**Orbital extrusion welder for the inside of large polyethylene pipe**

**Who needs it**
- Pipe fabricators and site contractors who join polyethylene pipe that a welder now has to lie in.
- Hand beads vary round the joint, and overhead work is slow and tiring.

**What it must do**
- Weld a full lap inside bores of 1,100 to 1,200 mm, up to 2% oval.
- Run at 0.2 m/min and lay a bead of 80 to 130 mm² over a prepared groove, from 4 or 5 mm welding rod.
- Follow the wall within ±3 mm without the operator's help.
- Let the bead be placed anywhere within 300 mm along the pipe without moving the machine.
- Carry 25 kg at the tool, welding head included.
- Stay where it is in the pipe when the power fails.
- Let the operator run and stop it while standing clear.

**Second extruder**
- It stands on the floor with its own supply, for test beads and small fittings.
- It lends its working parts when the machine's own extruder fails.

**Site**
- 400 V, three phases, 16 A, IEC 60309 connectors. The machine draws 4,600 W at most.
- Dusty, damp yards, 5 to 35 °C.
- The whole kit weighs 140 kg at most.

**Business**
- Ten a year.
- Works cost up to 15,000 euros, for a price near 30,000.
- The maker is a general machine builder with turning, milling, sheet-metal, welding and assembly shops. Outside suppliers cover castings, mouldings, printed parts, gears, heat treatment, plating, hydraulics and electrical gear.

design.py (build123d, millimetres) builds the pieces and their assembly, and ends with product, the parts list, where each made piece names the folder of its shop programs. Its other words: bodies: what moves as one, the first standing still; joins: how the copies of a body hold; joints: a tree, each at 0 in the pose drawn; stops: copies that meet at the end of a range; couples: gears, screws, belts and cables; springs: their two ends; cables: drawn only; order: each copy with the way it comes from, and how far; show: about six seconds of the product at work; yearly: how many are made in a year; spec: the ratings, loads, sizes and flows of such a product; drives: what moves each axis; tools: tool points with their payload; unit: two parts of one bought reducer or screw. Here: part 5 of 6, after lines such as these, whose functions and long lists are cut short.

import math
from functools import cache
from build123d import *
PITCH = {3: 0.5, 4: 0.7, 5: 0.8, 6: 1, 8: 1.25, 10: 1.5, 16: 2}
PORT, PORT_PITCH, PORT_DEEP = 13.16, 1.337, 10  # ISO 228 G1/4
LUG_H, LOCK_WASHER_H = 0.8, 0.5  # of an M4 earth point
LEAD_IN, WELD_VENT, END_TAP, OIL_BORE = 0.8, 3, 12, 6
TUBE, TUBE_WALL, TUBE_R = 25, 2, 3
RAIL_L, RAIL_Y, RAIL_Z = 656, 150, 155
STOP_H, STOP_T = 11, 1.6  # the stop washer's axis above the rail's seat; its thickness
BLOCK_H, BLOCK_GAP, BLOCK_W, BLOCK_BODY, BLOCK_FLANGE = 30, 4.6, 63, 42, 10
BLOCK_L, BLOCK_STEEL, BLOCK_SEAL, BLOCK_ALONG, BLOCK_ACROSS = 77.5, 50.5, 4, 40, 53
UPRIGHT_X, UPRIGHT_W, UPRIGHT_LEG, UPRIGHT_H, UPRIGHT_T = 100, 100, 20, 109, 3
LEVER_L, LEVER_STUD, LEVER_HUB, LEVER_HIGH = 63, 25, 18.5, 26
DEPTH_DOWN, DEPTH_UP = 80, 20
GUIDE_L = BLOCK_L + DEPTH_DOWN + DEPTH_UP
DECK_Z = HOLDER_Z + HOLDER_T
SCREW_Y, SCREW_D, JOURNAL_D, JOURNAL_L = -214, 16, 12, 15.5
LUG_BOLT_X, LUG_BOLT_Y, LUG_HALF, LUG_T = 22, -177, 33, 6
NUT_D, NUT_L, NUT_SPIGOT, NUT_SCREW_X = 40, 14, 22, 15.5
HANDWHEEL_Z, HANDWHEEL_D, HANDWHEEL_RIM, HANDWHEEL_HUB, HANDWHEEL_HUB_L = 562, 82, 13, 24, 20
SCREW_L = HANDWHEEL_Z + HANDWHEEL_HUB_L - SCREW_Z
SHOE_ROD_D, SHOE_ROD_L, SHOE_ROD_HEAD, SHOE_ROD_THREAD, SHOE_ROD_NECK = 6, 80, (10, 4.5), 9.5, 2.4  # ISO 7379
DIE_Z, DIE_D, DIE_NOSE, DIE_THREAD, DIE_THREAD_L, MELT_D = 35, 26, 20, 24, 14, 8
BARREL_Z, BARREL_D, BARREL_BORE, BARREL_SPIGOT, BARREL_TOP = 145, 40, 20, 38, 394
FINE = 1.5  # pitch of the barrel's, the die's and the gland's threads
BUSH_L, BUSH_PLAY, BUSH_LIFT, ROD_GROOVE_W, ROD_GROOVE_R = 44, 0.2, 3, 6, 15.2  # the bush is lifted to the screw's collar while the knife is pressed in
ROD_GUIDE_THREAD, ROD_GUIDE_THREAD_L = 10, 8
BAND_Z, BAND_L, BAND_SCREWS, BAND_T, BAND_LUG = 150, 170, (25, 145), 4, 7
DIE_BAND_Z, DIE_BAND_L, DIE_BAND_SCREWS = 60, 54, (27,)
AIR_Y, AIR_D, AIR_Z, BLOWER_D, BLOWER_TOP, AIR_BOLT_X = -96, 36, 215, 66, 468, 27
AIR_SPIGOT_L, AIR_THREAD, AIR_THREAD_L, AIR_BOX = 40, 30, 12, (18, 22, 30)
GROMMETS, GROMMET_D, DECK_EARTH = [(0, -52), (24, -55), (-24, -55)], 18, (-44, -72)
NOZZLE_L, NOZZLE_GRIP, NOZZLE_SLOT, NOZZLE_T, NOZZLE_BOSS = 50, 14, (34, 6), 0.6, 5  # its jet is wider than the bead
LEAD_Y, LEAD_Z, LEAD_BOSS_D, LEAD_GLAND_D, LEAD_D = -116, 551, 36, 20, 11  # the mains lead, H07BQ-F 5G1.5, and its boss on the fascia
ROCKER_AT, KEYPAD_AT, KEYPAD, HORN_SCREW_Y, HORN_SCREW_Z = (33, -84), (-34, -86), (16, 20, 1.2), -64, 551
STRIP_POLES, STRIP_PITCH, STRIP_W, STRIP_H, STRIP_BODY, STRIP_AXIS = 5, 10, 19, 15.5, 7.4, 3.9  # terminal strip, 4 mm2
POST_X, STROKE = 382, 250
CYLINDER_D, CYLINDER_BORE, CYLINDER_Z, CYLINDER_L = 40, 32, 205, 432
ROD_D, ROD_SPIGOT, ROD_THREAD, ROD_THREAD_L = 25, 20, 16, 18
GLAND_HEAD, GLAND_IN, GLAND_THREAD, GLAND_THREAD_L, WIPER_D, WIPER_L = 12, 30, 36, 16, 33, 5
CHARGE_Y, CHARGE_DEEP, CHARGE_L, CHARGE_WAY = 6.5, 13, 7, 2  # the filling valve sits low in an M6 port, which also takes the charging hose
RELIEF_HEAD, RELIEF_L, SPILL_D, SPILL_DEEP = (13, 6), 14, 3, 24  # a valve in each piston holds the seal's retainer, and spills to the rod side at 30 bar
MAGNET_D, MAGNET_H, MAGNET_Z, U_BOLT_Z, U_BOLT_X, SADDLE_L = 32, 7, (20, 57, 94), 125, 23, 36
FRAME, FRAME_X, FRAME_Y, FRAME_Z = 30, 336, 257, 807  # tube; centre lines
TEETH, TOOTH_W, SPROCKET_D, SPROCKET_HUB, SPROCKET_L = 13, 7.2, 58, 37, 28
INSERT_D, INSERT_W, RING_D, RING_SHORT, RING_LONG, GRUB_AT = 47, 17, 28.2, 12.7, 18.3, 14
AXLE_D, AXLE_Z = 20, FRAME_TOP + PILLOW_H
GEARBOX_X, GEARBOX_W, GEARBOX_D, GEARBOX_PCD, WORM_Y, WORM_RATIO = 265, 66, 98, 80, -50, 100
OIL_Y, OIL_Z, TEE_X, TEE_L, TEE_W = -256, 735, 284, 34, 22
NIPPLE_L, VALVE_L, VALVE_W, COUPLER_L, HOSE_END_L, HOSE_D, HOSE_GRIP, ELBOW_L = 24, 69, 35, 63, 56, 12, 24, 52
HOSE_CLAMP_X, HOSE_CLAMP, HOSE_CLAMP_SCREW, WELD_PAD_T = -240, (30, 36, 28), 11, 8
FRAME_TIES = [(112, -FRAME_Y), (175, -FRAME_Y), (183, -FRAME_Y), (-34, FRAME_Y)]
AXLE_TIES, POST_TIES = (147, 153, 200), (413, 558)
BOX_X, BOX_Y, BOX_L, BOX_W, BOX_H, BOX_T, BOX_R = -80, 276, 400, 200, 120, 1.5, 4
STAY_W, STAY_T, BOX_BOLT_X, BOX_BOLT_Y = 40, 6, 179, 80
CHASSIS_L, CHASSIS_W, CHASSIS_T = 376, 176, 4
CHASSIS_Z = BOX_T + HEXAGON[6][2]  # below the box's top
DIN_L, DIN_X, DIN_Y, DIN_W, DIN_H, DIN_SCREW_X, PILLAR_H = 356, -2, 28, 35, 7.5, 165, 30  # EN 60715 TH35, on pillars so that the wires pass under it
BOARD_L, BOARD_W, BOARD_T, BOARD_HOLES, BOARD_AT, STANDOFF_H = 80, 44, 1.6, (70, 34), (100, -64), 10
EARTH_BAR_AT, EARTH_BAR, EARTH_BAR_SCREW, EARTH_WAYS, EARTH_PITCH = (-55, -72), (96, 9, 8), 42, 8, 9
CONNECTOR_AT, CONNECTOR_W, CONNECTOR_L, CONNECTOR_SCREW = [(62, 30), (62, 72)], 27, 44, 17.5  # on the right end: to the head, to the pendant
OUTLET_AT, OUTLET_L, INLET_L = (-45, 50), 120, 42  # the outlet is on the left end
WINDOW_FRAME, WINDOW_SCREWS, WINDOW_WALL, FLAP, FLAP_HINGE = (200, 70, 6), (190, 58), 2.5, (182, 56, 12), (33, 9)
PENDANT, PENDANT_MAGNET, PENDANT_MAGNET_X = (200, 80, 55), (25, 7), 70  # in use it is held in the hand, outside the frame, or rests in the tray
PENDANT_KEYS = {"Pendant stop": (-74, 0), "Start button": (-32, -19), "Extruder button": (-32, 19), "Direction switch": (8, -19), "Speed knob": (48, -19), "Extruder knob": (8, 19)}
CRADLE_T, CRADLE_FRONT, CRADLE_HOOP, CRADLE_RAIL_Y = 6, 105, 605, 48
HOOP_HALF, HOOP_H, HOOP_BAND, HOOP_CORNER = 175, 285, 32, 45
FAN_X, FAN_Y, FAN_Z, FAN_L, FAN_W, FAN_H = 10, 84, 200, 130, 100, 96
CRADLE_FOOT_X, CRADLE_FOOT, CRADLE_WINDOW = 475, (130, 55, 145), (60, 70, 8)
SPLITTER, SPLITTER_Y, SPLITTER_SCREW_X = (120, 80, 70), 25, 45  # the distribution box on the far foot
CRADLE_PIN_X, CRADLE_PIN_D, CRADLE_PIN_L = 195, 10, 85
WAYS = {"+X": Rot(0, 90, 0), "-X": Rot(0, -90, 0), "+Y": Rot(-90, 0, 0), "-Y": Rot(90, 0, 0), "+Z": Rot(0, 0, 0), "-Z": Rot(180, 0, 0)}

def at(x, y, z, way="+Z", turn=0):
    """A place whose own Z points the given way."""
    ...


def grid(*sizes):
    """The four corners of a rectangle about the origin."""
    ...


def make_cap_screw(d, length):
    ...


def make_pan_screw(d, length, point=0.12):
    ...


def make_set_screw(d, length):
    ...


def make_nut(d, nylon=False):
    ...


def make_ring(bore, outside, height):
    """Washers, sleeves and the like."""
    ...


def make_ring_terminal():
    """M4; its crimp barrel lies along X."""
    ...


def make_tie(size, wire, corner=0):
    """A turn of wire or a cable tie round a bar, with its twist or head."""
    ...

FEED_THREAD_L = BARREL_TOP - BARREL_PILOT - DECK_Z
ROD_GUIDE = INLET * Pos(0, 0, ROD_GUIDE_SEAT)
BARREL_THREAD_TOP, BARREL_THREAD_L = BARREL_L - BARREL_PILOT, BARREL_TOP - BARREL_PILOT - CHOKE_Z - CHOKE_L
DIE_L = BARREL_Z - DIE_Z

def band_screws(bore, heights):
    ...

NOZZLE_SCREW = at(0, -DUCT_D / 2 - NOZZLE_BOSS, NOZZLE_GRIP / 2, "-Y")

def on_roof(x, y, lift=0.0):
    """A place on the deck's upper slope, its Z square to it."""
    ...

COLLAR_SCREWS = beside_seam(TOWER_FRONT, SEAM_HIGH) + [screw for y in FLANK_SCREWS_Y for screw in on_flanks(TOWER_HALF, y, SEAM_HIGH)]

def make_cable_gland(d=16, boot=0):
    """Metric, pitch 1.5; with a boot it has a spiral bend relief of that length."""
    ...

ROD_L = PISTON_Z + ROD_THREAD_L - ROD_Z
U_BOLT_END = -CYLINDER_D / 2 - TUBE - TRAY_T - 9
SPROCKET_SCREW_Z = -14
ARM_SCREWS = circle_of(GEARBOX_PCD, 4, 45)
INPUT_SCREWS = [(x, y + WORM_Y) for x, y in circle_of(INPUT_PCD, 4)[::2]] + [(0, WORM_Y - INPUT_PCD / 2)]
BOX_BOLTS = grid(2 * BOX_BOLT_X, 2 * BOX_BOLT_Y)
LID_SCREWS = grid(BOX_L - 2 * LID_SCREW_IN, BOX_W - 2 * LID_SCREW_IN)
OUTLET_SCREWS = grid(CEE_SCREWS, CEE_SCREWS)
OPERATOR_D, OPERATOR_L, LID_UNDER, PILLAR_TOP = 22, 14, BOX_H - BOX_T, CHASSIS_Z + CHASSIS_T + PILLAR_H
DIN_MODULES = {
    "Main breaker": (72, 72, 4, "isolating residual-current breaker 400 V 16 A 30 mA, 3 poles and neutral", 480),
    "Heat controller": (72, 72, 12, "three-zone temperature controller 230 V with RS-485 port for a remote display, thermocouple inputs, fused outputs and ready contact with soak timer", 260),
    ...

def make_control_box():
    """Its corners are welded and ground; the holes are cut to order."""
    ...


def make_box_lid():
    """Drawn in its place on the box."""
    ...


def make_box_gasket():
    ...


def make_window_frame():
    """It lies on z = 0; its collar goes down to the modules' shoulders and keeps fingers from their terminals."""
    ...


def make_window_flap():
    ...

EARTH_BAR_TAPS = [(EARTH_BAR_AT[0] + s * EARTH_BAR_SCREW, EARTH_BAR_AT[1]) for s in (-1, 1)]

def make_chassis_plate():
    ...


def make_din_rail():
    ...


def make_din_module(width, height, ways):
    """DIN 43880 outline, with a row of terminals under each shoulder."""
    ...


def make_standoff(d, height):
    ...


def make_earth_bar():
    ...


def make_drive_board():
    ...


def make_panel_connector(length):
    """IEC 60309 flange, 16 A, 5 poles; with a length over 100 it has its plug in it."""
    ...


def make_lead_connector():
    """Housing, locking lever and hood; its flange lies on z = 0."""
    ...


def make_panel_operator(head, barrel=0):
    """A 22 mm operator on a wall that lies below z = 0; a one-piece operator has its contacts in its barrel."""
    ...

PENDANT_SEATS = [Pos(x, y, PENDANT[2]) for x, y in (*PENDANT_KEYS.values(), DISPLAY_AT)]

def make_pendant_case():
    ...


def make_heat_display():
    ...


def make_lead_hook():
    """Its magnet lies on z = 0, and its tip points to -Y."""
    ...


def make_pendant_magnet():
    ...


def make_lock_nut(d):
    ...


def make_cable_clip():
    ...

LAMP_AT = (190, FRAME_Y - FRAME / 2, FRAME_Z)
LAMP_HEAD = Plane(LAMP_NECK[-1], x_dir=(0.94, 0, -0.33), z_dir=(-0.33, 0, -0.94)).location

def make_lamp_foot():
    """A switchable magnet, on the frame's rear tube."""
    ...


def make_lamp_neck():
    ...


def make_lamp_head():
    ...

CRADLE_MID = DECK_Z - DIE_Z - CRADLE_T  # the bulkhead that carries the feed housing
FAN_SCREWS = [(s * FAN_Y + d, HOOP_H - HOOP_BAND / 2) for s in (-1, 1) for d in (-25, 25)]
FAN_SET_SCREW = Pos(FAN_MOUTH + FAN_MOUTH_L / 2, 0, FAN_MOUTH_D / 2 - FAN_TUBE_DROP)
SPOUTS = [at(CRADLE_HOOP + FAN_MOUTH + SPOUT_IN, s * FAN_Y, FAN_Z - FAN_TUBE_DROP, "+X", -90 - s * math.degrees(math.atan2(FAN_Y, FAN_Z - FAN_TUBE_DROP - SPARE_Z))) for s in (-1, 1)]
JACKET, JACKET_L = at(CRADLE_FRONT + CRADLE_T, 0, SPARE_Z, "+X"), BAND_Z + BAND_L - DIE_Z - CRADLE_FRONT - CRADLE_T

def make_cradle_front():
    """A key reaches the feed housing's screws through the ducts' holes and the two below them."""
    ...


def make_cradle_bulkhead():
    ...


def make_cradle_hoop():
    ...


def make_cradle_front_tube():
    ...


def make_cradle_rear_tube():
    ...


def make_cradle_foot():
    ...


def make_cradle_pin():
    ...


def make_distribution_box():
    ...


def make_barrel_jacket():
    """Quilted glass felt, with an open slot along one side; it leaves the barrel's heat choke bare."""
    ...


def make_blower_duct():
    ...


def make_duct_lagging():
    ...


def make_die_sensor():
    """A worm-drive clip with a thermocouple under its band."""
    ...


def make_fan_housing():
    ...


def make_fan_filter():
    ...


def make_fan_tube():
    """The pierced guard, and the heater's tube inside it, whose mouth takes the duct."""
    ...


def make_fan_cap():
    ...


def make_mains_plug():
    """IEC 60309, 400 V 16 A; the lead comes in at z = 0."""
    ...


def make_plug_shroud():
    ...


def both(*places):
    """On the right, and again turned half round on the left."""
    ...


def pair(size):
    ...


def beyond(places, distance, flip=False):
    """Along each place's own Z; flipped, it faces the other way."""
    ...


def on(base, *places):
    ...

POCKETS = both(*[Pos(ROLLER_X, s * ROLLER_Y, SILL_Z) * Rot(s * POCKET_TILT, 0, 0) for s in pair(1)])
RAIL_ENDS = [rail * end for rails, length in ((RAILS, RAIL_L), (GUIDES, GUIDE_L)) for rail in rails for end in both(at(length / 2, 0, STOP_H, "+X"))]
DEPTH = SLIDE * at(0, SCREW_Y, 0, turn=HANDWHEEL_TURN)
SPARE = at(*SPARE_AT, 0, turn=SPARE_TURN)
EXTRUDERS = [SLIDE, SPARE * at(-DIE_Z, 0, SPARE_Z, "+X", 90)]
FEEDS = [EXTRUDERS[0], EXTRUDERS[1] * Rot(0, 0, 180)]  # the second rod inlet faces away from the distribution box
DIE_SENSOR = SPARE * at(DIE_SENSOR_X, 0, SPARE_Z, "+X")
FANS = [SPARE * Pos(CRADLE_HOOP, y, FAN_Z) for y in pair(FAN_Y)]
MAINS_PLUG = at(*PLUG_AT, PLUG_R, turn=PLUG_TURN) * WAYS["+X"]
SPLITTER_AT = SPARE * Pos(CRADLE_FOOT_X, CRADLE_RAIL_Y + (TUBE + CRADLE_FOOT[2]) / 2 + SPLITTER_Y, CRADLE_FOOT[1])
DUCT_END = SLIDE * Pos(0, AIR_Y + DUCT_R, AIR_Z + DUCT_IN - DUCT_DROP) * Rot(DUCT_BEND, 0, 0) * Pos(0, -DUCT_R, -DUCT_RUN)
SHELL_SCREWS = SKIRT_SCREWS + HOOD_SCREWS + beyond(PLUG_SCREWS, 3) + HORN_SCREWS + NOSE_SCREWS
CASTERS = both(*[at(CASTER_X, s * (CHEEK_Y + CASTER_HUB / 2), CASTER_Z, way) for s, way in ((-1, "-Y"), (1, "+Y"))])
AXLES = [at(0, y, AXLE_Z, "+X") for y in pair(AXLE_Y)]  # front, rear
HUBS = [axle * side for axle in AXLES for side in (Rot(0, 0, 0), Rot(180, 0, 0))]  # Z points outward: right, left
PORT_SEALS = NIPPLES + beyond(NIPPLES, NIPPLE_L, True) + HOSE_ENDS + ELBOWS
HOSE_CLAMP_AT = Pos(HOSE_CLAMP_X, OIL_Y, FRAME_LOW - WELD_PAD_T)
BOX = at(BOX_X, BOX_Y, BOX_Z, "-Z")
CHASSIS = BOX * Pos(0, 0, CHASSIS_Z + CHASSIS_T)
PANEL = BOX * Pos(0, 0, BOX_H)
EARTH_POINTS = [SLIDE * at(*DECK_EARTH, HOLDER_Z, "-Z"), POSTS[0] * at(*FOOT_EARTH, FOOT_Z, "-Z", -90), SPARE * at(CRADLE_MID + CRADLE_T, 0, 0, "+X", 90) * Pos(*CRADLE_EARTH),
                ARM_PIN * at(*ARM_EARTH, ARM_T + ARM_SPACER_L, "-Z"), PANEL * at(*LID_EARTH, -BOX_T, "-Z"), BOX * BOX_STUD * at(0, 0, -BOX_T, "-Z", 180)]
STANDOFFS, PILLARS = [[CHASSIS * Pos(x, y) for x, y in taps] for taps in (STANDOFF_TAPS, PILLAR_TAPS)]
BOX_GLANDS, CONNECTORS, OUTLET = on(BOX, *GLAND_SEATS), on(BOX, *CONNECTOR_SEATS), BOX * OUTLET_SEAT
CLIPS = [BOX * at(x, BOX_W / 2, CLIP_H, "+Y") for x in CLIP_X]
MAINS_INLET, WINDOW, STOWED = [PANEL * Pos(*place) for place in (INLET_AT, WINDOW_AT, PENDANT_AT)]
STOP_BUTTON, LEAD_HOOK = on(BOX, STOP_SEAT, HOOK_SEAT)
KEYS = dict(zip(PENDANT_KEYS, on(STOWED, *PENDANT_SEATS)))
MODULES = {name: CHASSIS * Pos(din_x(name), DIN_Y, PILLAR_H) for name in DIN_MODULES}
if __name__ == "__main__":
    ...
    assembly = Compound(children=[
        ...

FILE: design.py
        *[HOSE_CLAMP_AT * at(0, y, -HOSE_CLAMP[2], "-Z") * make_cap_screw(6, 35) for y in pair(HOSE_CLAMP_SCREW)],  # Hose clamp screw
        *[at(x, y, FRAME_Z, "+X", 180 if y < 0 else 0) * make_tie(FRAME, 1.5, TUBE_R) for x, y in FRAME_TIES],  # Frame wire tie
        *[AXLES[0] * Pos(0, 0, x) * make_tie(AXLE_D, 1.2) for x in AXLE_TIES],  # Axle wire tie
        *[at(-POST_X, 0, z, turn=180) * make_tie(CYLINDER_D, 2) for z in POST_TIES],  # Cable tie
        # Control box
        BOX * make_control_box(),  # Control box-1
        BOX * make_box_lid(),  # Box lid-1
        BOX * make_box_gasket(),  # Box gasket-1
        *[PANEL * Pos(x, y) * make_pan_screw(4, 12) for x, y in LID_SCREWS],  # Lid screw
        WINDOW * make_window_frame(),  # Window frame-1
        WINDOW * make_window_flap(),  # Window flap-1
        *[WINDOW * Pos(x, y, WINDOW_FRAME[2]) * make_pan_screw(3.5, 13, 0.4) for x, y in grid(*WINDOW_SCREWS)],  # Window screw
        *[BOX * at(x, y, -STAY_T, "-Z") * make_pan_screw(6, 25) for x, y in BOX_BOLTS],  # Box screw
        *[BOX * Pos(x, y, z) * make_nut(6) for z in (BOX_T, CHASSIS_Z + CHASSIS_T) for x, y in BOX_BOLTS],  # Box nut
        BOX * Pos(0, 0, CHASSIS_Z) * make_chassis_plate(),  # Chassis plate-1
        *[p * make_standoff(4, PILLAR_H) for p in PILLARS],  # Rail pillar
        CHASSIS * Pos(DIN_X, DIN_Y, PILLAR_H) * make_din_rail(),  # DIN rail-1
        *[p * make_pan_screw(4, 6) for p in beyond(PILLARS, PILLAR_H + 1)],  # DIN rail screw
        CHASSIS * Pos(*EARTH_BAR_AT) * make_earth_bar(),  # Earth bar-1
        *[CHASSIS * Pos(x, y, EARTH_BAR[2]) * make_pan_screw(4, 12) for x, y in EARTH_BAR_TAPS],  # Earth bar screw
        *[p * make_ring(4.3, 8, LOCK_WASHER_H) for p in EARTH_POINTS],  # Earth lock washer
        *[p * make_ring_terminal() for p in beyond(EARTH_POINTS, LOCK_WASHER_H)],  # Earth lug
        *[p * make_pan_screw(4, 6) for p in beyond(EARTH_POINTS[:4], LOCK_WASHER_H + LUG_H)],  # Earth screw
        *[p * make_pan_screw(4, 8) for p in beyond(EARTH_POINTS[4:], -BOX_T, True)],  # Lid earth screw
        *[p * make_nut(4) for p in beyond(EARTH_POINTS[4:], LOCK_WASHER_H + LUG_H)],  # Lid earth nut

        MODULES["Main breaker"] * make_din_module(*DIN_MODULES["Main breaker"][:3]),  # Main breaker-1
        MODULES["Heat controller"] * make_din_module(*DIN_MODULES["Heat controller"][:3]),  # Heat controller-1
        MODULES["Extruder controller"] * make_din_module(*DIN_MODULES["Extruder controller"][:3]),  # Extruder controller-1
        MODULES["Contactor"] * make_din_module(*DIN_MODULES["Contactor"][:3]),  # Contactor-1
        MODULES["Safety relay"] * make_din_module(*DIN_MODULES["Safety relay"][:3]),  # Safety relay-1
        MODULES["Air relay"] * make_din_module(*DIN_MODULES["Air relay"][:3]),  # Air relay-1
        MODULES["Barrel relay"] * make_din_module(*DIN_MODULES["Barrel relay"][:3]),  # Barrel relay-1
        MODULES["Power supply"] * make_din_module(*DIN_MODULES["Power supply"][:3]),  # Power supply-1
        *[p * make_standoff(3, STANDOFF_H) for p in STANDOFFS],  # Standoff
        CHASSIS * Pos(*BOARD_AT, STANDOFF_H) * make_drive_board(),  # Drive board-1
        *[p * make_pan_screw(3, 6) for p in beyond(STANDOFFS, STANDOFF_H + BOARD_T)],  # Board screw
        *[p * make_cable_gland() for p in BOX_GLANDS],  # Box gland
        *[p * make_lock_nut(16) for p in beyond(BOX_GLANDS, -BOX_T, True)],  # Gland nut
        OUTLET * make_panel_connector(OUTLET_L),  # Extruder outlet-1
        MAINS_INLET * make_panel_connector(INLET_L),  # Mains inlet-1
        *[p * Pos(x, y, 4) * make_pan_screw(3.5, 9.5, 0.4) for p in (OUTLET, MAINS_INLET) for x, y in OUTLET_SCREWS],  # Connector screw
        CONNECTORS[0] * make_lead_connector(),  # Lead connector-1
        CONNECTORS[1] * make_lead_connector(),  # Pendant connector-1
        *[p * Pos(x, 0, 3) * make_pan_screw(2.9, 9.5, 0.4) for p in CONNECTORS for x in pair(CONNECTOR_SCREW)],  # Lead connector screw
        STOP_BUTTON * make_panel_operator("mushroom", 40),  # Emergency stop-1
        STOP_BUTTON * at(0, 0, -BOX_T, "-Z") * make_lock_nut(OPERATOR_D),  # Operator nut-1
        STOWED * make_pendant_case(),  # Pendant case-1
        *[STOWED * Pos(x, 0, 0) * make_pendant_magnet() for x in pair(PENDANT_MAGNET_X)],  # Pendant magnet
        KEYS["Pendant stop"] * make_panel_operator("mushroom"),  # Pendant stop-1
        KEYS["Start button"] * make_panel_operator("button"),  # Start button-1
        KEYS["Extruder button"] * make_panel_operator("twin button"),  # Extruder button-1
        KEYS["Direction switch"] * make_panel_operator("lever"),  # Direction switch-1
        KEYS["Speed knob"] * make_panel_operator("knob"),  # Speed knob-1
        KEYS["Extruder knob"] * make_panel_operator("knob"),  # Extruder knob-1
        STOWED * PENDANT_SEATS[-1] * make_heat_display(),  # Heat display-1
        LEAD_HOOK * make_lead_hook(),  # Lead hook-1
        *[p * make_cable_clip() for p in CLIPS],  # Cable clip
        Pos(*LAMP_AT) * make_lamp_foot(),  # Lamp magnet-1
        Pos(*LAMP_AT) * make_lamp_neck(),  # Lamp neck-1
        Pos(*LAMP_AT) * LAMP_HEAD * make_lamp_head(),  # Lamp head-1
        # The second extruder's cradle, jacket and blowers
        SPARE * at(CRADLE_FRONT, 0, 0, "+X", 90) * make_cradle_front(),  # Cradle front-1
        SPARE * at(CRADLE_MID, 0, 0, "+X", 90) * make_cradle_bulkhead(),  # Cradle bulkhead-1
        SPARE * at(CRADLE_HOOP, 0, 0, "+X", 90) * make_cradle_hoop(),  # Cradle hoop-1
        *[SPARE * at((CRADLE_FRONT + CRADLE_T + CRADLE_MID) / 2, y, TUBE / 2, turn=90) * make_cradle_front_tube() for y in pair(CRADLE_RAIL_Y)],  # Cradle front tube
        *[SPARE * at((CRADLE_MID + CRADLE_T + CRADLE_HOOP) / 2, y, TUBE / 2, turn=90) * make_cradle_rear_tube() for y in pair(CRADLE_RAIL_Y)],  # Cradle rear tube
        *[SPARE * at(CRADLE_FOOT_X, y, CRADLE_FOOT[1], "-Z") * make_cradle_foot() for y in pair(CRADLE_RAIL_Y + (TUBE + CRADLE_FOOT[2]) / 2)],  # Cradle foot
        SPARE * at(CRADLE_PIN_X, -CRADLE_RAIL_Y - TUBE / 2, TUBE / 2, "-Y") * make_cradle_pin(),  # Cradle pin-1
        SPARE * JACKET * make_barrel_jacket(),  # Heating jacket-1
        DIE_SENSOR * make_die_sensor(),  # Die thermocouple-1
        *[SPARE * p * make_blower_duct() for p in SPOUTS],  # Blower duct
        *[SPARE * p * make_duct_lagging() for p in SPOUTS],  # Duct lagging
        *[p * FAN_SET_SCREW * make_set_screw(5, 6) for p in FANS],  # Blower set screw
        *[p * make_fan_housing() for p in FANS],  # Blower housing
        *[p * make_fan_filter() for p in FANS],  # Blower grille
        *[p * make_fan_tube() for p in FANS],  # Blower tube
        *[p * make_fan_cap() for p in FANS],  # Blower cap
        *[SPARE * at(CRADLE_HOOP, y, z, "-X") * make_pan_screw(6, 12) for y, z in FAN_SCREWS],  # Blower screw
        SPLITTER_AT * make_distribution_box(),  # Distribution box-1
        *[SPLITTER_AT * at(x, 0, -UPRIGHT_T, "-Z") * make_pan_screw(4, 10) for x in pair(SPLITTER_SCREW_X)],  # Distribution box screw
        MAINS_PLUG * make_mains_plug(),  # Mains plug-1
        MAINS_PLUG * make_plug_shroud(),  # Plug shroud-1
    ])

# ======== Product

STEEL, BLUE, ZINC = "mild steel S235", "#1557b0 paint", "zinc steel"


def made(names, material=STEEL, finish=BLUE, **more):
    return {name: {"folder": name.lower().replace(" ", "_"), "material": material, "finish": finish, **more} for name in names}


def bought(name, finish=ZINC, material="steel", grams=None, threads=()):
    extra = {"grams": grams, "threads": list(threads)}
    return {"bought": name, "finish": finish, "material": material, **{key: value for key, value in extra.items() if value}}


def xyz(place, x=0, y=0, z=0):
    return [round(v, 2) for v in (place * Pos(x, y, z)).position]


def thread(place, d, length, pitch=None, male=False):
    """Down from the place's z = 0."""
    return {"male": male, "d": d, "pitch": pitch or PITCH[d], "from": xyz(place), "to": xyz(place, z=-length)}


def port(place, male=False):
    return thread(place, PORT, PORT_DEEP, PORT_PITCH, male)


CROSS_RAIL = "profile rail and carriage 20, flanged, cut to length"
PILLOW = "cast-iron pillow block, UCP204 pattern, shaft 20, with capped grease nipple"
ROLLER = "polyurethane wheel 80 x 32 on an aluminium centre, bore 8, ball-bearing, 250 kg"
CASTER = "rubber-tyred wheel 100 x 34, bore 8, ball-bearing, 100 kg"
WHEEL = "rubber-tyred drive wheel 200 x 50, bore 20 with keyway, 300 kg"
FLANGE_BEARING = "oval flanged bearing unit KFL001, shaft 12, bolts 48 apart"
THRUST = "single-direction thrust ball bearing 20 x 35 x 10 (51104)"
WORM_BOX = "worm gearbox size 50, 100:1, hollow shaft 20, self-locking, 80 N m"
GEAR_MOTOR = "DC gear motor 24 V 60 W, 3000 rpm, spur head 24:1, shaft 11"
DRIVE = "extruder drive: universal motor 230 V 1100 W with switch and 48:1 gearbox, collar 53"
BLOWER = "hot-air blower 230 V 1600 W with thermostat and thermal cut-out"
LAMP = "gooseneck LED work lamp 24 V 5 W on a magnet"
CEE_PLUG = "IEC 60309 cord plug, 400 V 16 A, 5 poles"
VALVE = "hydraulic ball valve G1/4, female, lever, DN 6, 400 bar"
HOSE = "compact hydraulic hose EN 857 1SC, DN 6, 225 bar, bend radius 40"
BONDED_SEAL = "bonded seal G 1/4, 13.74 x 20.57 x 2.03, nitrile, 400 bar"
LOCK_PIN = "quick-release locking pin 6 x 40 with two balls and a T handle, stainless, 16 kN double shear"
ENCLOSURE = "sheet-steel terminal box 400 x 200 x 120, IP66, cover with foamed seal"
MODULE_WINDOW = "hinged inspection window for 10 DIN modules, IP65, with seal and snap catch"
STATION = "pendant station 24 V, IP65, with a magnet at each end of its back: emergency stop, start, lit start and stop, forward - off - reverse, two 10k potentiometers, RS-485 display with keys"
TERMINAL_STRIP = "terminal strip, 5 poles, 4 mm2, 450 V, 32 A"
BLACK, GREY = "black plastic", "#c9cbc8 plastic"

LOCKED = " with thread-locking patch"  # DIN 267-27, on screws that turn, shake or are too short to stretch

STANDARD = {
    "ISO4017 M6x10" + LOCKED: ["Stop bolt"], "ISO4017 M6x12" + LOCKED: ["Journal bolt", "Arm screw", "Tee screw"], "ISO4017 M6x20": ["Flange bearing bolt"],
    "ISO4017 M8x20": ["Lug bolt"], "ISO4017 M8x25": ["Nut lug bolt", "Strap bolt"], "ISO4017 M8x35": ["Arm bolt", "Steady screw"], "ISO4017 M8x45": ["Foot bolt"],
    "ISO4017 M8x50": ["Boss bolt", "Shelf bolt"], "ISO4017 M8x60" + LOCKED: ["Roller bolt"], "ISO4017 M8x65": ["Bridge bolt", "Transport bolt"],
    "ISO4017 M10x60": ["Pillow bolt", "Socket bolt"], "ISO4017 M10x80": ["Stub bolt"],
    "ISO4762 M4x20": ["Depth nut screw"], "ISO4762 M4x30": ["Shoe screw"], "ISO4762 M5x12" + LOCKED: ["Clamp screw"], "ISO4762 M5x16": ["Cross rail screw", "Depth rail screw", "Air blower screw", "Band heater screw"],
    "ISO4762 M6x12" + LOCKED: ["Block screw", "Upright screw"], "ISO4762 M6x16": ["Clamp plate screw", "Sole screw", "Feed housing screw", "Motor screw"],
    "ISO4762 M6x35": ["Hose clamp screw"], "ISO4762 M8x20" + LOCKED: ["Wheel screw"],
    "ISO4026 M4x5": ["Nozzle set screw"], "ISO4026 M5x5": ["Gearbox set screw"], "ISO4026 M5x6": ["Duct set screw", "Blower set screw"], "ISO4026 M6x6" + LOCKED: ["Sprocket set screw", "Pillow set screw"],
    "ISO4026 M6x10": ["Shoe set screw"], "ISO4026 M8x12" + LOCKED: ["Neck set screw"],
    "ISO7045 M3x6": ["Board screw", "Collar screw", "Seam screw"], "ISO7045 M4x6" + LOCKED: ["DIN rail screw"], "ISO7045 M4x6": ["Earth screw"],
    "ISO7045 M4x8": ["Lid earth screw"], "ISO7045 M4x10": ["Shell base screw", "Distribution box screw"],
    "ISO7045 M4x12": ["Lid screw", "Earth bar screw"], "ISO7045 M6x12": ["Blower screw"], "ISO7045 M6x25": ["Box screw"],
    "TAPPING 2.9x9.5": ["Shell screw", "Lead connector screw"], "TAPPING 2.9x16": ["Strip screw"], "TAPPING 3.5x9.5": ["Connector screw"], "TAPPING 3.5x13": ["Window screw"],
    "ISO4032 M4": ["Magnet nut", "Lid earth nut"], "ISO4032 M6": ["U-bolt nut", "Box nut"], "ISO4032 M8": ["Steady nut"], "ISO4032 M10": ["Socket nut"],
    "ISO7040 M6": ["Sole nut", "Flange bearing nut"], "ISO7040 M8": ["Bridge nut", "Foot nut", "Boss nut", "Shelf nut", "Transport nut", "Arm nut", "Lug nut", "Strap nut"],
    "ISO7040 M10": ["Stub nut", "Pillow nut"],
    "ISO7089 M8": ["Roller washer", "Bridge washer", "Foot washer", "Shelf washer", "Transport washer"], "ISO7089 M10": ["Pillow washer"],
}

PIECES = {
    **made(["Sill", "Rail post", "Rail pad", "Packer", "Roller pocket", "Bridge tube", "Stool", "Foot plate", "Foot boss", "Side angle", "End angle", "Upright", "Upright sole",
            "Clamp plate", "Bearing lug", "Nut lug", "Holder side", "Holder angle", "Holder back", "Holder wing", "Holder deck", "Cylinder head", "Port boss", "Frame side",
            "Frame end", "Box stay", "Arm lug", "Tee hanger", "Weld pad", "Chain guard", "Bracket shelf", "Bracket back", "Bracket cheek", "Bracket tie", "Post socket",
            "Cradle front", "Cradle bulkhead", "Cradle hoop", "Cradle front tube", "Cradle rear tube", "Cradle foot", "Cradle pin"]),
    **made(["Half strap", "Loop handle", "Pendant tray", "Tray saddle", "End disc", "Torque arm", "Arm spacer", "Frame sleeve", "Shelf sleeve", "Beam sleeve", "Chassis plate", "Seam strap"], finish=ZINC),
    **made(["Rail clamp", "Shoe collar"], finish="blackened steel"),
    **made(["Seal retainer", "Stop tube"], finish="steel"),
    **made(["Shoe spring"], "stainless steel 304", "stainless steel"),
    **made(["Front axle", "Rear axle"], "steel C45", "steel"),
    **made(["Cylinder barrel"], threads=[thread(at(0, 0, 0, "-Z"), GLAND_THREAD, GLAND_THREAD_L + 1, FINE)]),
    **made(["Gland"], "brass C360", threads=[thread(Pos(0, 0, GLAND_HEAD + GLAND_THREAD_L), GLAND_THREAD, GLAND_THREAD_L - 3, FINE, True)]),
    **made(["Piston"], "brass C360", "brass", threads=[thread(at(0, 0, 0, "-Z"), ROD_THREAD, ROD_THREAD_L + 3)]),
    **made(["Piston rod"], "steel C45", "chrome", threads=[thread(Pos(0, 0, ROD_L), ROD_THREAD, ROD_THREAD_L - 4, male=True)]),
    **made(["Depth screw"], "steel C45", "blackened steel", threads=[thread(Pos(0, 0, SCREW_L - HANDWHEEL_HUB_L), SCREW_D, SCREW_L - HANDWHEEL_HUB_L - JOURNAL_L, male=True)]),
    **made(["Depth nut"], "phosphor bronze", "bronze", threads=[thread(Pos(0, 0, NUT_L + LUG_T), SCREW_D, NUT_L + LUG_T)]),
    **made(["Clamp gib", "Plunger", "Spring cap"], "brass C360", "brass"),
    **made(["Rod guide"], "brass C360", "brass", threads=[thread(Pos(0, 0, -2.5), ROD_GUIDE_THREAD, ROD_GUIDE_THREAD_L - 2.5, male=True)]),
    **made(["Feed bush", "Rod knife"], "tool steel O1", "steel"),
    **made(["Feed housing"], "aluminium 6061-T6", "aluminium",
           threads=[thread(at(0, 0, 0, "-Z"), BARREL_D, FEED_THREAD_L, FINE), thread(Pos(0, 0, -DECK_Z) * ROD_GUIDE, ROD_GUIDE_THREAD, ROD_GUIDE_THREAD_L + 2.5)]),
    **made(["Shoe base"], "aluminium 6061-T6", "aluminium"),
    **made(["Extruder screw"], "alloy steel 42CrMo4", "chrome"),
    **made(["Extruder barrel"], "alloy steel 42CrMo4", "blackened steel",
           threads=[thread(at(0, 0, 0, "-Z"), DIE_THREAD, DIE_THREAD_L + 1, FINE), thread(Pos(0, 0, BARREL_THREAD_TOP), BARREL_D, BARREL_THREAD_L, FINE, True)]),
    **made(["Die"], "alloy steel 42CrMo4", "blackened steel", threads=[thread(Pos(0, 0, DIE_L + DIE_THREAD_L), DIE_THREAD, DIE_THREAD_L - 3, FINE, True)]),
    **made(["Welding shoe"], "PTFE", "white plastic"),
    **made(["Air duct", "Blower duct", "Shoe bar"], "stainless steel 304", "stainless steel"),
    **made(["Left shell", "Right shell"], "PA12", "#1d9a5c paint"),
    **made(["Shell base", "Shell collar", "Shell hood", "Fascia"], "PA12", "#1c1d1f paint"),
    **made(["Drive board"], "FR4", "green"),
    **{name: {"bought": size, "finish": "blackened steel" if "4026" in size else ZINC} for size, names in STANDARD.items() for name in names},
    "Collar insert": {"bought": "INSERT M3x3", "finish": "brass"},
    "Stop washer": bought("large washer ISO7093 M6, 18 x 1.6"),
    "Journal washer": bought("large washer ISO7093 M6, 18 x 1.6"),
    "Spring pin": bought("slotted spring pin ISO 8752 4 x 24, heavy duty", "blackened steel", "spring steel"),
    "Bush pin": bought("slotted spring pin ISO 8752 4 x 24, heavy duty", "blackened steel", "spring steel"),
    "Shoe disc spring": bought("disc spring DIN 2093 A8, 8 x 4.2 x 0.4, stainless", "stainless steel", "stainless spring steel 301"),
    "Gib pin": bought("slotted spring pin ISO 8752 3 x 16, heavy duty", "blackened steel", "spring steel"),
    "Cap pin": bought("slotted spring pin ISO 8752 4 x 30, heavy duty", "blackened steel", "spring steel"),
    "Wheel washer": bought("large washer ISO7093 M8, 24 x 2"),
    "Shoulder screw": bought("shoulder screw 6 x 80, M5, ISO 7379, 12.9", "blackened steel", "alloy steel 12.9", 22, [thread(Pos(0, 0, -SHOE_ROD_NECK), 5, SHOE_ROD_THREAD - SHOE_ROD_NECK, male=True)]),
    "Lock pin": bought(LOCK_PIN, "stainless steel", "stainless steel 304", 13),
    "Lock pin handle": bought(LOCK_PIN, BLACK, "PA6", 5),
    **{name: {"bought": "ORING 20x3", "finish": "black rubber", "material": "rubber NBR"} for name in ("Plunger O-ring", "Cap O-ring")},
    "Filling valve": bought("gas-spring filling valve M6, self-sealing, nitrogen to 150 bar", "brass", "brass", 1, [thread(Pos(0, 0, 0), 6, CHARGE_L, male=True)]),
    "Relief valve": bought("screw-in hydraulic relief valve M8, set to 30 bar, with thread-sealing patch", "steel", grams=11, threads=[thread(Pos(0, 0, 0), 8, RELIEF_L, male=True)]),
    "Bonded seal ring": bought(BONDED_SEAL, grams=2),
    "Bonded seal lip": bought(BONDED_SEAL, "black rubber", "rubber NBR"),
    "Wheel key": bought("parallel key DIN6885 A 6 x 6 x 32, steel C45", "steel"),
    "Gearbox key": bought("parallel key DIN6885 A 6 x 6 x 32, steel C45", "steel"),
    "Sprocket key": bought("parallel key DIN6885 A 6 x 6 x 20, steel C45", "steel"),
    "Extruder key": bought("parallel key DIN6885 A 5 x 5 x 20, steel C45", "steel"),
    "Roller tread": bought(ROLLER, "#c4703f rubber", "polyurethane", 75),
    "Roller centre": bought(ROLLER, "aluminium", "aluminium", 145),
    "Roller bearings": bought(ROLLER, "steel", grams=45),
    "Transport tread": bought(CASTER, "#7d8082 rubber", "rubber", 110),
    "Transport centre": bought(CASTER, GREY, "PP", 70),
    "Transport bearings": bought(CASTER, "steel", grams=48),
    "Wheel tyre": bought(WHEEL, "#85857f rubber", "rubber", 950),
    "Wheel centre": bought(WHEEL, "#c4c7c6 paint", "aluminium", 820),
    **{name: bought(CROSS_RAIL, "#7d6252 paint", grams=round(2.21 * length), threads=[thread(end, 6, 12) for end in both(at(length / 2, 0, STOP_H, "+X"))])
       for name, length in (("Cross rail", RAIL_L), ("Depth rail", GUIDE_L))},
    "Runner block": bought(CROSS_RAIL, "steel", grams=370, threads=[thread(Pos(x, y, BLOCK_H), 6, BLOCK_FLANGE) for x, y in grid(BLOCK_ALONG, BLOCK_ACROSS)]),
    "Block caps": bought(CROSS_RAIL, "#2f6b45 plastic", "POM", 22),
    "Block seals": bought(CROSS_RAIL, "#b3261e plastic", "POM", 9),
    "Clamp lever": bought("adjustable clamping lever M8 x 25, lever 63 mm, zinc", "black paint", "zinc", 75, [thread(Pos(0, 0, 0), 8, LEVER_STUD, male=True)]),
    "Flange bearing housing": bought(FLANGE_BEARING, "#8e9296 paint", "zinc", 50),
    "Flange bearing ring": bought(FLANGE_BEARING, "steel", grams=18),
    "Handwheel": bought("spoked handwheel DIN 950, 80 mm, bore 12, with grip", "aluminium", "aluminium", 150),
    "Thrust shaft washer": bought(THRUST, "steel", grams=15),
    "Thrust ball cage": bought(THRUST, "steel", grams=8),
    "Thrust housing washer": bought(THRUST, "steel", grams=14),
    "Drive gear case": bought(DRIVE, "aluminium", "aluminium", 900),
    "Drive spindle": bought(DRIVE, "steel", grams=520),
    "Drive armature": bought(DRIVE, "copper", grams=1050),
    "Drive field": bought(DRIVE, "steel", grams=1100),
    "Drive housing": bought(DRIVE, BLACK, "PA6-GF30", 750),
    "Drive trigger": bought(DRIVE, "#e8641b plastic", "PA6-GF30", 20),
    "Drive cap screw": bought(DRIVE, grams=2),
    **{name: bought(f"mica band heater {bore} x {length}, 230 V {watts} W, with type J thermocouple and thermal cut-out", "stainless steel", "stainless steel", grams,
                    [thread(Pos(-1, 0, 0) * place, 5, BAND_LUG - 1) for place in band_screws(bore, screws)])
       for name, bore, length, screws, watts, grams in (("Band heater", BARREL_D, BAND_L, BAND_SCREWS, 800, 470), ("Die heater", DIE_D, DIE_BAND_L, DIE_BAND_SCREWS, 200, 120))},
    "Air nozzle": bought("push-on wide-slot nozzle 34 x 6 for a 16 mm hot-air tube", "stainless steel", "stainless steel", 20, [thread(NOZZLE_SCREW, 4, NOZZLE_BOSS)]),
    "Blower keypad": bought("self-adhesive membrane keypad with display, 4 keys, 10 V", "#3a3b3d plastic", "PET", 2),
    "Air blower": bought("brushless blower 230 V 100 W, 300 l/min", "aluminium", "aluminium", 700,
                         [*[thread(at(x, 0, 0, "-Z"), 5, 12) for x in pair(AIR_BOLT_X)], thread(Pos(0, 0, -AIR_SPIGOT_L), AIR_THREAD, AIR_THREAD_L, FINE, True)]),
    "Air heater": bought("air heater 230 V 2300 W, with thermocouple, thermostat and thermal cut-out", "stainless steel", "stainless steel", 400,
                         [thread(Pos(0, 0, 0), AIR_THREAD, AIR_THREAD_L + 2, FINE), thread(at(0, -15, AIR_Z + 8 - DECK_Z + AIR_SPIGOT_L, "-Y"), 5, 7)]),
    "Deck grommet": bought("silicone grommet for an 18 mm hole in 6 mm plate", "black rubber", "silicone rubber"),
    "Terminal strip": bought(TERMINAL_STRIP, "white plastic", "PA66", 7.6),
    "Strip terminal": bought(TERMINAL_STRIP, "brass", "brass", 2.4),
    "Earth lock washer": bought("serrated lock washer DIN 6798 A, M4"),
    "Earth lug": bought("crimp ring terminal M4, 2.5 mm2, tinned", "steel", "copper"),
    "Heater switch": bought("rocker switch 19 x 13, 2 poles, 250 V 16 A", BLACK, "PA66", 6),
    "Lead gland": bought("cable gland M20 x 1.5 with spiral bend relief, for 7 to 13 mm cable", BLACK, "PA6", 20, [thread(Pos(0, 0, 0), LEAD_GLAND_D, 8, FINE, True)]),
    "Head connector": bought("heavy-duty connector, 10 poles and earth, 400 V 16 A, with keyed hood and housing", "#b9bcbc paint", "aluminium", 260),
    "Piston seal": bought("hydraulic piston seal 22 x 32 x 7, polyurethane u-cup, 400 bar", "#2a62b8 rubber", "polyurethane", 4),
    "Wiper": bought("rod wiper 25 x 33 x 5, NBR with metal case", "black rubber", "rubber NBR", 5),
    "Port elbow": bought("adjustable hydraulic elbow G1/4 with swivel nut, long male to female, 315 bar", grams=120, threads=[port(Pos(0, 0, 0), True), port(at(TEE_W / 2 + 4, 0, ELBOW_L, "+X"))]),
    "Tee": bought("hydraulic tee block G1/4, female, 315 bar", grams=100,
                  threads=[*[port(p) for p in (*both(at(TEE_L / 2, 0, 0, "+X")), at(0, TEE_L / 2, 0, "+Y"))], thread(at(0, -TEE_W / 2, 0, "-Y"), 6, 6.5)]),
    "Nipple": bought("hydraulic swivel nipple G1/4, male to male, 315 bar", grams=55, threads=[port(Pos(0, 0, 0), True), port(at(0, 0, NIPPLE_L, "-Z"), True)]),
    "Valve body": bought(VALVE, grams=380, threads=[port(at(0, 0, 0, "-Z")), port(Pos(0, 0, VALVE_L))]),
    "Valve lever": bought(VALVE, grams=90),
    "Quick coupler": bought("hydraulic quick coupler ISO 7241-A, socket, G1/4, self-sealing", grams=150, threads=[port(at(0, 0, 0, "-Z"))]),
    "Hose end": bought("crimped hose end G1/4, male swivel, DN 6", grams=60, threads=[port(Pos(0, 0, 0), True)]),
    **{name: bought(HOSE, "black rubber", "rubber NBR with wire braid") for name in ("Left hose", "Right hose")},
    "Hose clamp": bought("hose clamp DIN 3015, 12 mm", "#1f8a70 plastic", "PP", 18),
    "U-bolt": bought("U-bolt M6 for 40 mm tube", threads=[thread(at(x, U_BOLT_END, 0, "-Y"), 6, 25, male=True) for x in pair(U_BOLT_X)]),
    "Pot magnet": bought("pot magnet 32 x 7 with M4 stud, 80 N", grams=30, threads=[thread(Pos(0, 0, 0), 4, 8, male=True)]),
    "Pillow housing": bought(PILLOW, "#23483a paint", "cast iron", 500),
    "Grease nipple cap": bought(PILLOW, "#e8641b plastic", "PE", 1),
    "Pillow outer ring": bought(PILLOW, "blackened steel", grams=88),
    "Pillow inner ring": bought(PILLOW, "steel", grams=72, threads=[thread(Rot(0, 0, turn) * at(-RING_D / 2, 0, GRUB_AT, "-X"), 6, 4) for turn in pair(60)]),
    "Sprocket": bought("sprocket 08B-1, 13 teeth, bore 20, keyway 6", "blackened steel", grams=200, threads=[thread(at(-SPROCKET_HUB / 2, 0, SPROCKET_SCREW_Z, "-X"), 6, 5.7)]),
    "Chain": bought("roller chain 08B-1, simplex, 68 pitches", "blackened steel", grams=600),
    "Gearbox case": bought(WORM_BOX, "#8d887c paint", "aluminium", 1350, [thread(at(GEARBOX_W / 2, y, z, "+X"), 6, 10) for y, z in ARM_SCREWS]),
    "Worm wheel": bought(WORM_BOX, "bronze", "bronze", 950, [thread(at(0, 15, -GEARBOX_W / 2 - 5, "+Y"), 5, 5)]),
    "Worm": bought(WORM_BOX, "steel", grams=180),
    "Worm wheel bearing": bought(WORM_BOX, "steel", grams=115),
    "Worm bearing": bought(WORM_BOX, "steel", grams=22),
    "Gearbox seal": bought(WORM_BOX, "black rubber", "rubber NBR", 10),
    "Worm cap": bought(WORM_BOX, "black rubber", "rubber NBR", 6),
    "Gear head": bought(GEAR_MOTOR, "#2c5fa8 paint", "aluminium", 900, [thread(Pos(x, y, 0), 6, 12) for x, y in INPUT_SCREWS]),
    "Travel motor": bought(GEAR_MOTOR, "#1c2c4a paint", grams=2100),
    "Travel motor shaft": bought(GEAR_MOTOR, "steel", grams=210),
    "Frame wire tie": bought("tie wire 1.5 mm, galvanised"),
    "Axle wire tie": bought("tie wire 1.2 mm, galvanised"),
    "Cable tie": bought("nylon cable tie, 4 mm", BLACK, "PA66"),
    "DIN rail": bought("top-hat rail EN 60715 TH35 x 7.5"),
    **{name: bought(rating, GREY, "PC", grams) for name, (*_, rating, grams) in DIN_MODULES.items()},
    **{name: bought(f"brass hexagon pillar M{d} x {height}, male and female", "brass", "brass", threads=[thread(Pos(0, 0, 0), d, 6, male=True), thread(Pos(0, 0, height), d, 7)])
       for name, d, height in (("Standoff", 3, STANDOFF_H), ("Rail pillar", 4, PILLAR_H))},
    "Earth bar": bought("brass earth terminal bar, 8 ways, 63 A", "brass", "brass", 55),
    "Control box": bought(ENCLOSURE, "#c9cbc8 paint", "steel DC01", 2500, [thread(Pos(x, y, LID_UNDER), 4, END_TAP) for x, y in LID_SCREWS]),
    "Box lid": bought(ENCLOSURE, "#c9cbc8 paint", "steel DC01", 1000),
    "Box gasket": bought(ENCLOSURE, "black rubber", "polyurethane foam", 8),
    "Window frame": bought(MODULE_WINDOW, GREY, "PC", 70),
    "Window flap": bought(MODULE_WINDOW, "clear", "PC", 40),
    "Lead connector": bought("heavy-duty connector size 3A, 12 poles and earth, 400 V 10 A, with coded hood and housing", "#9da1a2 paint", "zinc", 110),
    "Pendant connector": bought("heavy-duty connector size 3A, 21 poles, 50 V 6.5 A, with coded hood and housing", "#9da1a2 paint", "zinc", 110),
    "Box gland": bought("cable gland M16 x 1.5, for 5 to 10 mm cable", GREY, "PA6", 8, [thread(Pos(0, 0, 0), 16, 8, FINE, True)]),
    **{name: bought(f"gland lock nut M{d} x 1.5", GREY, "PA6", 2, [thread(Pos(0, 0, 5), d, 5, FINE)]) for name, d in (("Gland nut", 16), ("Lead gland nut", LEAD_GLAND_D))},
    "Extruder outlet": bought("IEC 60309 panel socket with its plug, 400 V 16 A, 5 poles, earth at 1 h, which no mains socket takes", "#9da1a2 plastic", "PA6", 330),
    "Mains inlet": bought("IEC 60309 panel inlet, 400 V 16 A, 5 poles", "#c0281e plastic", "PA6", 140),
    "Emergency stop": bought("one-piece emergency stop M22, 40 mm head, 2 NC, 24 V 3 A", "#c0281e plastic", "PA6", 45, [thread(Pos(0, 0, 0), OPERATOR_D, OPERATOR_L, FINE, True)]),
    "Pendant case": bought(STATION, "#e2b714 plastic", "PC", 500, [thread(seat, OPERATOR_D, OPERATOR_L + 3, FINE) for seat in PENDANT_SEATS]),
    "Pendant magnet": bought(STATION, material="neodymium magnet in steel", grams=25),
    **{name: bought(STATION, finish, "PA6", 35, [thread(Pos(0, 0, 0), OPERATOR_D, OPERATOR_L, FINE, True)])
       for name, finish in zip(PENDANT_KEYS, ("#c0281e plastic", "#1f8a4c plastic", "white plastic", BLACK, BLACK, BLACK))},
    "Heat display": bought(STATION, "#3a3b3d plastic", "PC", 12, [thread(Pos(0, 0, 0), OPERATOR_D, OPERATOR_L, FINE, True)]),

    "Lead hook": bought("pot magnet 48 x 11 with cable hook, 600 N", material="neodymium magnet in steel", grams=170),
    "Operator nut": bought("panel lock nut M22 x 1.5", BLACK, "PA6", 2, [thread(Pos(0, 0, 5), OPERATOR_D, 5, FINE)]),
    "Cable clip": bought("self-adhesive cable clip 20 x 20", BLACK, "PA66"),
    "Lamp magnet": bought(LAMP, "#6f6c64 paint", "ferrite magnet in steel", 380),
    "Lamp neck": bought(LAMP, "#8a5f48 paint", grams=110),
    "Lamp head": bought(LAMP, "#bdbab0 paint", "aluminium", 60),
    "Heating jacket": bought("heating jacket of quilted glass felt, 230 V 800 W, with thermostat and thermal cut-out", "#ddd6c4 felt", "felt", 600),
    "Duct lagging": bought("glass-felt lagging tape, 50 x 3, 550 C", "#ddd6c4 felt", "felt", 90),
    "Die thermocouple": bought("type J thermocouple on a worm-drive clip, 20 to 32 mm, 400 C", "stainless steel", "stainless steel", 10),
    "Blower housing": bought(BLOWER, "#2fb07c plastic", "PA6", 900, [thread(at(CRADLE_T, y, HOOP_H - HOOP_BAND / 2 - FAN_Z, "-X"), 6, 8) for y in pair(25)]),
    "Blower grille": bought(BLOWER, BLACK, "PA6", 250),
    "Blower tube": bought(BLOWER, "stainless steel", "stainless steel", 560, [thread(FAN_SET_SCREW, 5, 6)]),
    "Blower cap": bought(BLOWER, "#77797c plastic", "PA6", 160),
    "Distribution box": bought("distribution box 400 V 16 A, IP54, with 30 mA residual-current breaker, heater switch, 5 A motor trip and cold-start interlock with thermocouple input and soak timer", "#3a3b3d plastic", "PC", 900,
                               [thread(at(x, 0, 0, "-Z"), 4, 8) for x in pair(SPLITTER_SCREW_X)]),
    "Mains plug": bought(CEE_PLUG, "#8d9091 plastic", "PA6", 110),
    "Plug shroud": bought(CEE_PLUG, "#c0394a plastic", "PA6", 60),
}


def copies(name, count, group=0):
    """That many copies in a row; group 1 is the next such row."""
    return [f"{name}-{group * count + k + 1}" for k in range(count)]


def one(*names, k=0):
    return [f"{name}-{k + 1}" for name in names]


def put(names, way, travel=40, **more):
    """The way is a direction, or a place whose own Z gives it."""
    way = [round(v, 3) for v in Plane(way).z_dir] if isinstance(way, Location) else way
    return {"put": [names] if isinstance(names, str) else names, "from": list(way), "travel": travel, **more}


def each(name, places, travel=40, first=0):
    """Copies that go in along their own Z; those that come the same way share a step."""
    steps = {}
    for k, place in enumerate(places, first + 1):
        step = put([], place, travel)
        steps.setdefault(tuple(step["from"]), step)["put"].append(f"{name}-{k}")
    return list(steps.values())


def group(name, first, *steps):
    return {"group": name, "steps": [{"put": [first] if isinstance(first, str) else first}, *steps]}


def wound(names):
    return {"put": names, "in_place": "wound"}


UP, DOWN, RIGHT, LEFT, REAR, FRONT = (0, 0, 1), (0, 0, -1), (1, 0, 0), (-1, 0, 0), (0, 1, 0), (0, -1, 0)
SIDES, OUT, IN = ("right", "left"), (RIGHT, LEFT), (LEFT, RIGHT)  # by side: 0 is the right, 1 the left


def block_parts(*blocks):
    return [name for k in blocks for name in one("Runner block", "Block caps", "Block seals", k=k)]


def seal_steps(*places):
    return [put(one("Bonded seal ring", "Bonded seal lip", k=k), PORT_SEALS[k] * Rot(180 * (3 <= k < 6), 0, 0), 15) for k in places]


def beam_steps(k):
    rollers = [put(one("Roller tread", "Roller centre", "Roller bearings", k=2 * k + j), POCKETS[2 * k + j], 90) for j in (0, 1)]
    return [
        group(f"sill {k}", f"Sill-{k + 1}", put(copies("Rail post", 2, k), UP), put(copies("Rail pad", 2, k), UP), put(copies("Packer", 2, k), OUT[k]), put(copies("Roller pocket", 2, k), OUT[k])),
        group(f"bridge {k}", f"Bridge tube-{2 * k + 1}", put(copies("Stool", 2, k), UP), put(f"Bridge tube-{2 * k + 2}", UP)),
        group(f"foot {k}", f"Foot plate-{k + 1}", put(f"Foot boss-{k + 1}", DOWN)),
        group(f"beam {k}", f"@sill {k}", *rollers, put(copies("Roller washer", 2, k), OUT[k]), put(copies("Roller bolt", 2, k), OUT[k], 70), put(copies("Beam sleeve", 2, k), DOWN, 25),
              put(f"@bridge {k}", UP, 130), put(copies("Beam sleeve", 2, k + 2), UP, 25), put(copies("Beam sleeve", 2, k + 4), DOWN, 25),
              put(f"@foot {k}", UP, 70), put(copies("Foot bolt", 2, k), DOWN, 46), put(copies("Foot washer", 2, k), UP), put(copies("Foot nut", 2, k), UP),
              put(copies("Bridge bolt", 2, k), DOWN, 70), put(copies("Bridge washer", 2, k), UP, 20), put(copies("Bridge nut", 2, k), UP, 20)),
    ]


def post_steps(k):
    rod, piston, barrel, head = one("Piston rod", "Piston", "Cylinder barrel", "Cylinder head", k=k)
    return [
        group(f"barrel {k}", barrel, put(head, UP), put(f"Port boss-{k + 1}", IN[k])),
        group(f"plunger {k}", f"Plunger-{k + 1}", put(f"Plunger O-ring-{k + 1}", DOWN, 15)),
        group(f"cap {k}", f"Spring cap-{k + 1}", put(f"Cap O-ring-{k + 1}", DOWN, 10), put(f"Filling valve-{k + 1}", UP, 15)),
        group(f"cylinder {k}", f"@barrel {k}", put(f"@plunger {k}", UP, 225), put(f"@cap {k}", UP, 65), put(f"Cap pin-{k + 1}", OUT[k])),
        group(f"gland {k}", f"Gland-{k + 1}", put(f"Wiper-{k + 1}", DOWN), put(f"Stop tube-{k + 1}", UP)),
        group(f"post {k}", rod, put(f"@gland {k}", DOWN, 220), *[put(name, UP) for name in one("Piston", "Piston seal", "Seal retainer", "Relief valve", k=k)],
              put(f"@cylinder {k}", UP, 440), *seal_steps(10 + k), put(f"Port elbow-{k + 1}", IN[k])),
        put(f"@post {k}", UP, 80), put(f"Boss bolt-{k + 1}", FRONT, 60), put(f"Boss nut-{k + 1}", REAR), put(one("Lock pin", "Lock pin handle", k=k), REAR, 50),
        group(f"handle {k}", f"Half strap-{2 * k + 1}", put(f"Loop handle-{k + 1}", OUT[k])),
        put(f"@handle {k}", OUT[k]), put(f"Half strap-{2 * k + 2}", IN[k]), put(copies("Strap bolt", 2, k), IN[k], 25), put(copies("Strap nut", 2, k), OUT[k], 15),
    ]


def bracket_steps(k):
    wheels = [put(one("Transport tread", "Transport centre", "Transport bearings", k=j), CASTERS[j]) for j in (2 * k, 2 * k + 1)]
    places = CASTERS[2 * k:2 * k + 2]
    return [
        group(f"bracket {k}", f"Bracket shelf-{k + 1}", put(f"Bracket back-{k + 1}", OUT[k]), put(copies("Bracket cheek", 2, k), OUT[k], 90), put(f"Post socket-{k + 1}", UP, 160), put(f"Bracket tie-{k + 1}", OUT[k])),
        group(f"side {k}", f"@bracket {k}", put(copies("Shelf bolt", 2, k), DOWN, 60), *wheels, *each("Transport washer", places, 10, 2 * k), *each("Transport bolt", places, 70, 2 * k),
              *each("Transport nut", beyond(places, 0, True), 12, 2 * k)),
        put(f"@side {k}", DOWN, 110), put(copies("Shelf sleeve", 2, k), UP), put(copies("Shelf washer", 2, k), UP), put(copies("Shelf nut", 2, k), UP),
    ]


def axle_steps(k):
    pillows = [put(one("Pillow housing", "Grease nipple cap", "Pillow outer ring", "Pillow inner ring", k=2 * k + j), OUT[j], 110) for j in (0, 1)]
    grubs = [p * Rot(0, 0, turn) * at(0, 0, 0, "-X") for p in HUBS[2 * k:2 * k + 2] for turn in pair(60)]
    return [put(f"Sprocket key-{k + 1}", UP), put(f"Sprocket-{k + 1}", LEFT, 140), put(f"Sprocket set screw-{k + 1}", UP), *pillows, *each("Pillow set screw", grubs, 10, 4 * k)]


def extruder_steps(k):
    """The screw goes into the feed housing from below, with its thrust bearing and the feed bush; the barrel is screwed in after it and clamps the bush."""
    up, down, side = on(EXTRUDERS[k], WAYS["+Z"], WAYS["-Z"], WAYS["+Y"])
    return [
        group(f"screw {k}", f"Extruder screw-{k + 1}", put(one("Thrust shaft washer", "Thrust ball cage", "Thrust housing washer", k=k), up, 50), put(f"Extruder key-{k + 1}", side),
              put(f"Feed bush-{k + 1}", down, 280), put(f"Rod knife-{k + 1}", side, aside={f"Feed bush-{k + 1}": list(Plane(up).z_dir * BUSH_LIFT)})),
        group(f"extruder {k}", f"Feed housing-{k + 1}", put(f"@screw {k}", down, 120), put(f"Bush pin-{k + 1}", FEEDS[k] * WAYS["-X"]), put(f"Extruder barrel-{k + 1}", down, 240),
              put(f"Die-{k + 1}", down)),
    ]


def earth_steps(k):
    return [put(name, EARTH_POINTS[k], 20) for name in one("Earth lock washer", "Earth lug", "Earth screw", k=k)]


def stud_steps(k):
    """On the lid and on the box."""
    place = EARTH_POINTS[4 + k]
    return [put(f"Lid earth screw-{k + 1}", place * Rot(180, 0, 0), 12), *earth_steps(4 + k)[:2], put(f"Lid earth nut-{k + 1}", place, 12)]


def drive_parts(k):
    return one("Drive gear case", "Drive spindle", "Drive armature", "Drive field", "Drive housing", "Drive trigger", k=k) + copies("Drive cap screw", 2, k)


def drive_steps(k):
    return group(f"drive {k}", drive_parts(k)), each("Neck set screw", on(EXTRUDERS[k], *both(at(0, 0, 0, "+X"))), 15, 2 * k)


HOLDER_STEPS = [
    group("holder frame", "Holder deck-1", put("Holder side-1", RIGHT), put("Holder side-2", LEFT), put("Holder angle-1", FRONT), put("Holder back-1", REAR),
          put("Holder wing-1", RIGHT), put("Holder wing-2", LEFT)),
    group("nut", "Nut lug-1", put("Depth nut-1", DOWN), put(copies("Depth nut screw", 2), DOWN)),
    *extruder_steps(0),
    group("shoe", "Welding shoe-1", put(copies("Shoe bar", 2), RIGHT, 45), put("Shoe base-1", UP), put(copies("Shoe disc spring", 4), UP), put(copies("Shoe screw", 4), UP)),
    group("holder", "@holder frame",
          *[step for k in (0, 1) for step in (put([f"Depth rail-{k + 1}", *block_parts(4 + k)], OUT[k]), put(f"Depth rail screw-{3 * k + 1}", OUT[k]),
                                              put(copies("Depth rail screw", 3, k)[1:], OUT[k], aside={name: [0, 0, DEPTH_DOWN] for name in block_parts(4 + k)}))],
          *each("Stop washer", RAIL_ENDS[4:], 10, 4), *each("Stop bolt", RAIL_ENDS[4:], 15, 4),
          put("@nut", UP), put(copies("Nut lug bolt", 2), DOWN), put(copies("Lug nut", 2, 1), UP), put(copies("Deck grommet", len(GROMMETS)), UP), *earth_steps(0),
          put("@extruder 0", UP, 355), put(copies("Feed housing screw", 4), DOWN), put("Band heater-1", DOWN, 305), put(copies("Band heater screw", 2), RIGHT),
          put("Shoe collar-1", DOWN, 115), put("Shoe set screw-1", REAR), put("Die heater-1", DOWN, 105), put("Band heater screw-3", RIGHT),
          put(copies("Shoe spring", 2), DOWN), put("@shoe", DOWN), put(copies("Shoulder screw", 2), DOWN, 110),
          put("Air blower-1", UP, 60), put(copies("Air blower screw", 2), DOWN), put("Air heater-1", DOWN, 15), put("Air duct-1", DOWN, 16), put("Duct set screw-1", FRONT),
          put("Air nozzle-1", DUCT_END * Rot(180, 0, 0), NOZZLE_GRIP + 1), put("Nozzle set screw-1", DUCT_END * NOZZLE_SCREW, 8)),
]
HEAD_STEPS = [
    put("Shell base-1", UP, 120), put(copies("Shell base screw", 4), UP), put(["Terminal strip-1", *copies("Strip terminal", STRIP_POLES)], FRONT), put(copies("Strip screw", 2), FRONT),
    group("collar", "Shell collar-1", *each("Collar insert", COLLAR_SCREWS, 6)),
    group("drive", drive_parts(0), put("@collar", DOWN, 240)),
    group("left shell", "Left shell-1", put("Seam strap-1", REAR, 10), put("Seam screw-1", FRONT, 10)),
    put("@drive", UP, 50), *drive_steps(0)[1], put("@left shell", LEFT, 80), put("Right shell-1", RIGHT, 70), put("Seam screw-2", FRONT, 10), put("Shell hood-1", REAR, 50),
    group("fascia", "Fascia-1", put("Lead gland-1", UP, 12), put("Lead gland nut-1", DOWN), put("Blower keypad-1", on_roof(*KEYPAD_AT), 10)),
    {"put": ["@fascia"], "path": [[0, 0, 22], [0, -60, 0]]}, put("Rod guide-1", ROD_GUIDE, 60),
    put("Head connector-1", REAR), *each("Shell screw", SHELL_SCREWS, 12), *each("Collar screw", COLLAR_SCREWS, 12), put("Heater switch-1", on_roof(*ROCKER_AT), 20),
]
SLIDE_STEPS = [
    group("slide frame", "Side angle-1", put(copies("End angle", 2), LEFT), put("Side angle-2", LEFT)),
    put("@slide frame", UP), put(copies("Block screw", 10), UP),
    *[step for k in (0, 1) for step in (group(f"upright {k}", f"Upright sole-{k + 1}", put(f"Upright-{k + 1}", UP)), put(f"@upright {k}", UP))],
    put(copies("Sole screw", 4), UP), put(copies("Sole nut", 4), DOWN, 12),
    group("clamp", "Rail clamp-1", put("Clamp plate-1", UP), put(copies("Clamp screw", 4), UP), put("Clamp gib-1", DOWN), put(copies("Gib pin", 2), FRONT), put("Clamp lever-1", FRONT)),
    put("@clamp", UP), put(copies("Clamp plate screw", 2), UP),
    group("screw bearing", "Bearing lug-1", put(one("Flange bearing housing", "Flange bearing ring"), DOWN), put(copies("Flange bearing bolt", 2), DOWN), put(copies("Flange bearing nut", 2), UP)),
    put("@screw bearing", UP), put(copies("Lug bolt", 2), DOWN), put(copies("Lug nut", 2), UP),
]
DEPTH_STEPS = [put("Depth screw-1", UP, 210), put("Journal washer-1", DOWN), put("Journal bolt-1", DOWN), put("Handwheel-1", UP), put("Spring pin-1", DEPTH * at(0, 0, 0, "-Y"), 25)]
BOX_STEPS = [
    put("Control box-1", DOWN), put(copies("Box screw", 4), UP), put(copies("Box nut", 4), DOWN),
    group("chassis", "Chassis plate-1", put(copies("Rail pillar", 3), DOWN), put("DIN rail-1", DOWN), put(copies("DIN rail screw", 3), DOWN), put(one(*DIN_MODULES), DOWN),
          put("Earth bar-1", DOWN), put(copies("Earth bar screw", 2), DOWN), put(copies("Standoff", 4), DOWN), put("Drive board-1", DOWN), put(copies("Board screw", 4), DOWN)),
    put("@chassis", DOWN, 120), put(copies("Box nut", 4, 1), DOWN), *stud_steps(1), *each("Box gland", BOX_GLANDS), *each("Gland nut", beyond(BOX_GLANDS, 0, True), 9),
    put("Extruder outlet-1", LEFT), put(copies("Connector screw", 4), LEFT, 12), put(one("Lead connector", "Pendant connector"), RIGHT, 10), put(copies("Lead connector screw", 4), RIGHT, 12),
    put("Emergency stop-1", REAR, 45), put("Operator nut-1", FRONT), put("Lead hook-1", REAR),
    group("lid", one("Box lid", "Box gasket"), put("Mains inlet-1", DOWN), put(copies("Connector screw", 4, 1), DOWN, 12),
          put(one("Window frame", "Window flap"), DOWN), put(copies("Window screw", 4), DOWN), *stud_steps(0)),
    put("@lid", DOWN, 50), put(copies("Lid screw", 4), DOWN), put(one("Pendant case", "Heat display", *PENDANT_KEYS) + copies("Pendant magnet", 2), DOWN), put(copies("Cable clip", 2), FRONT),
]
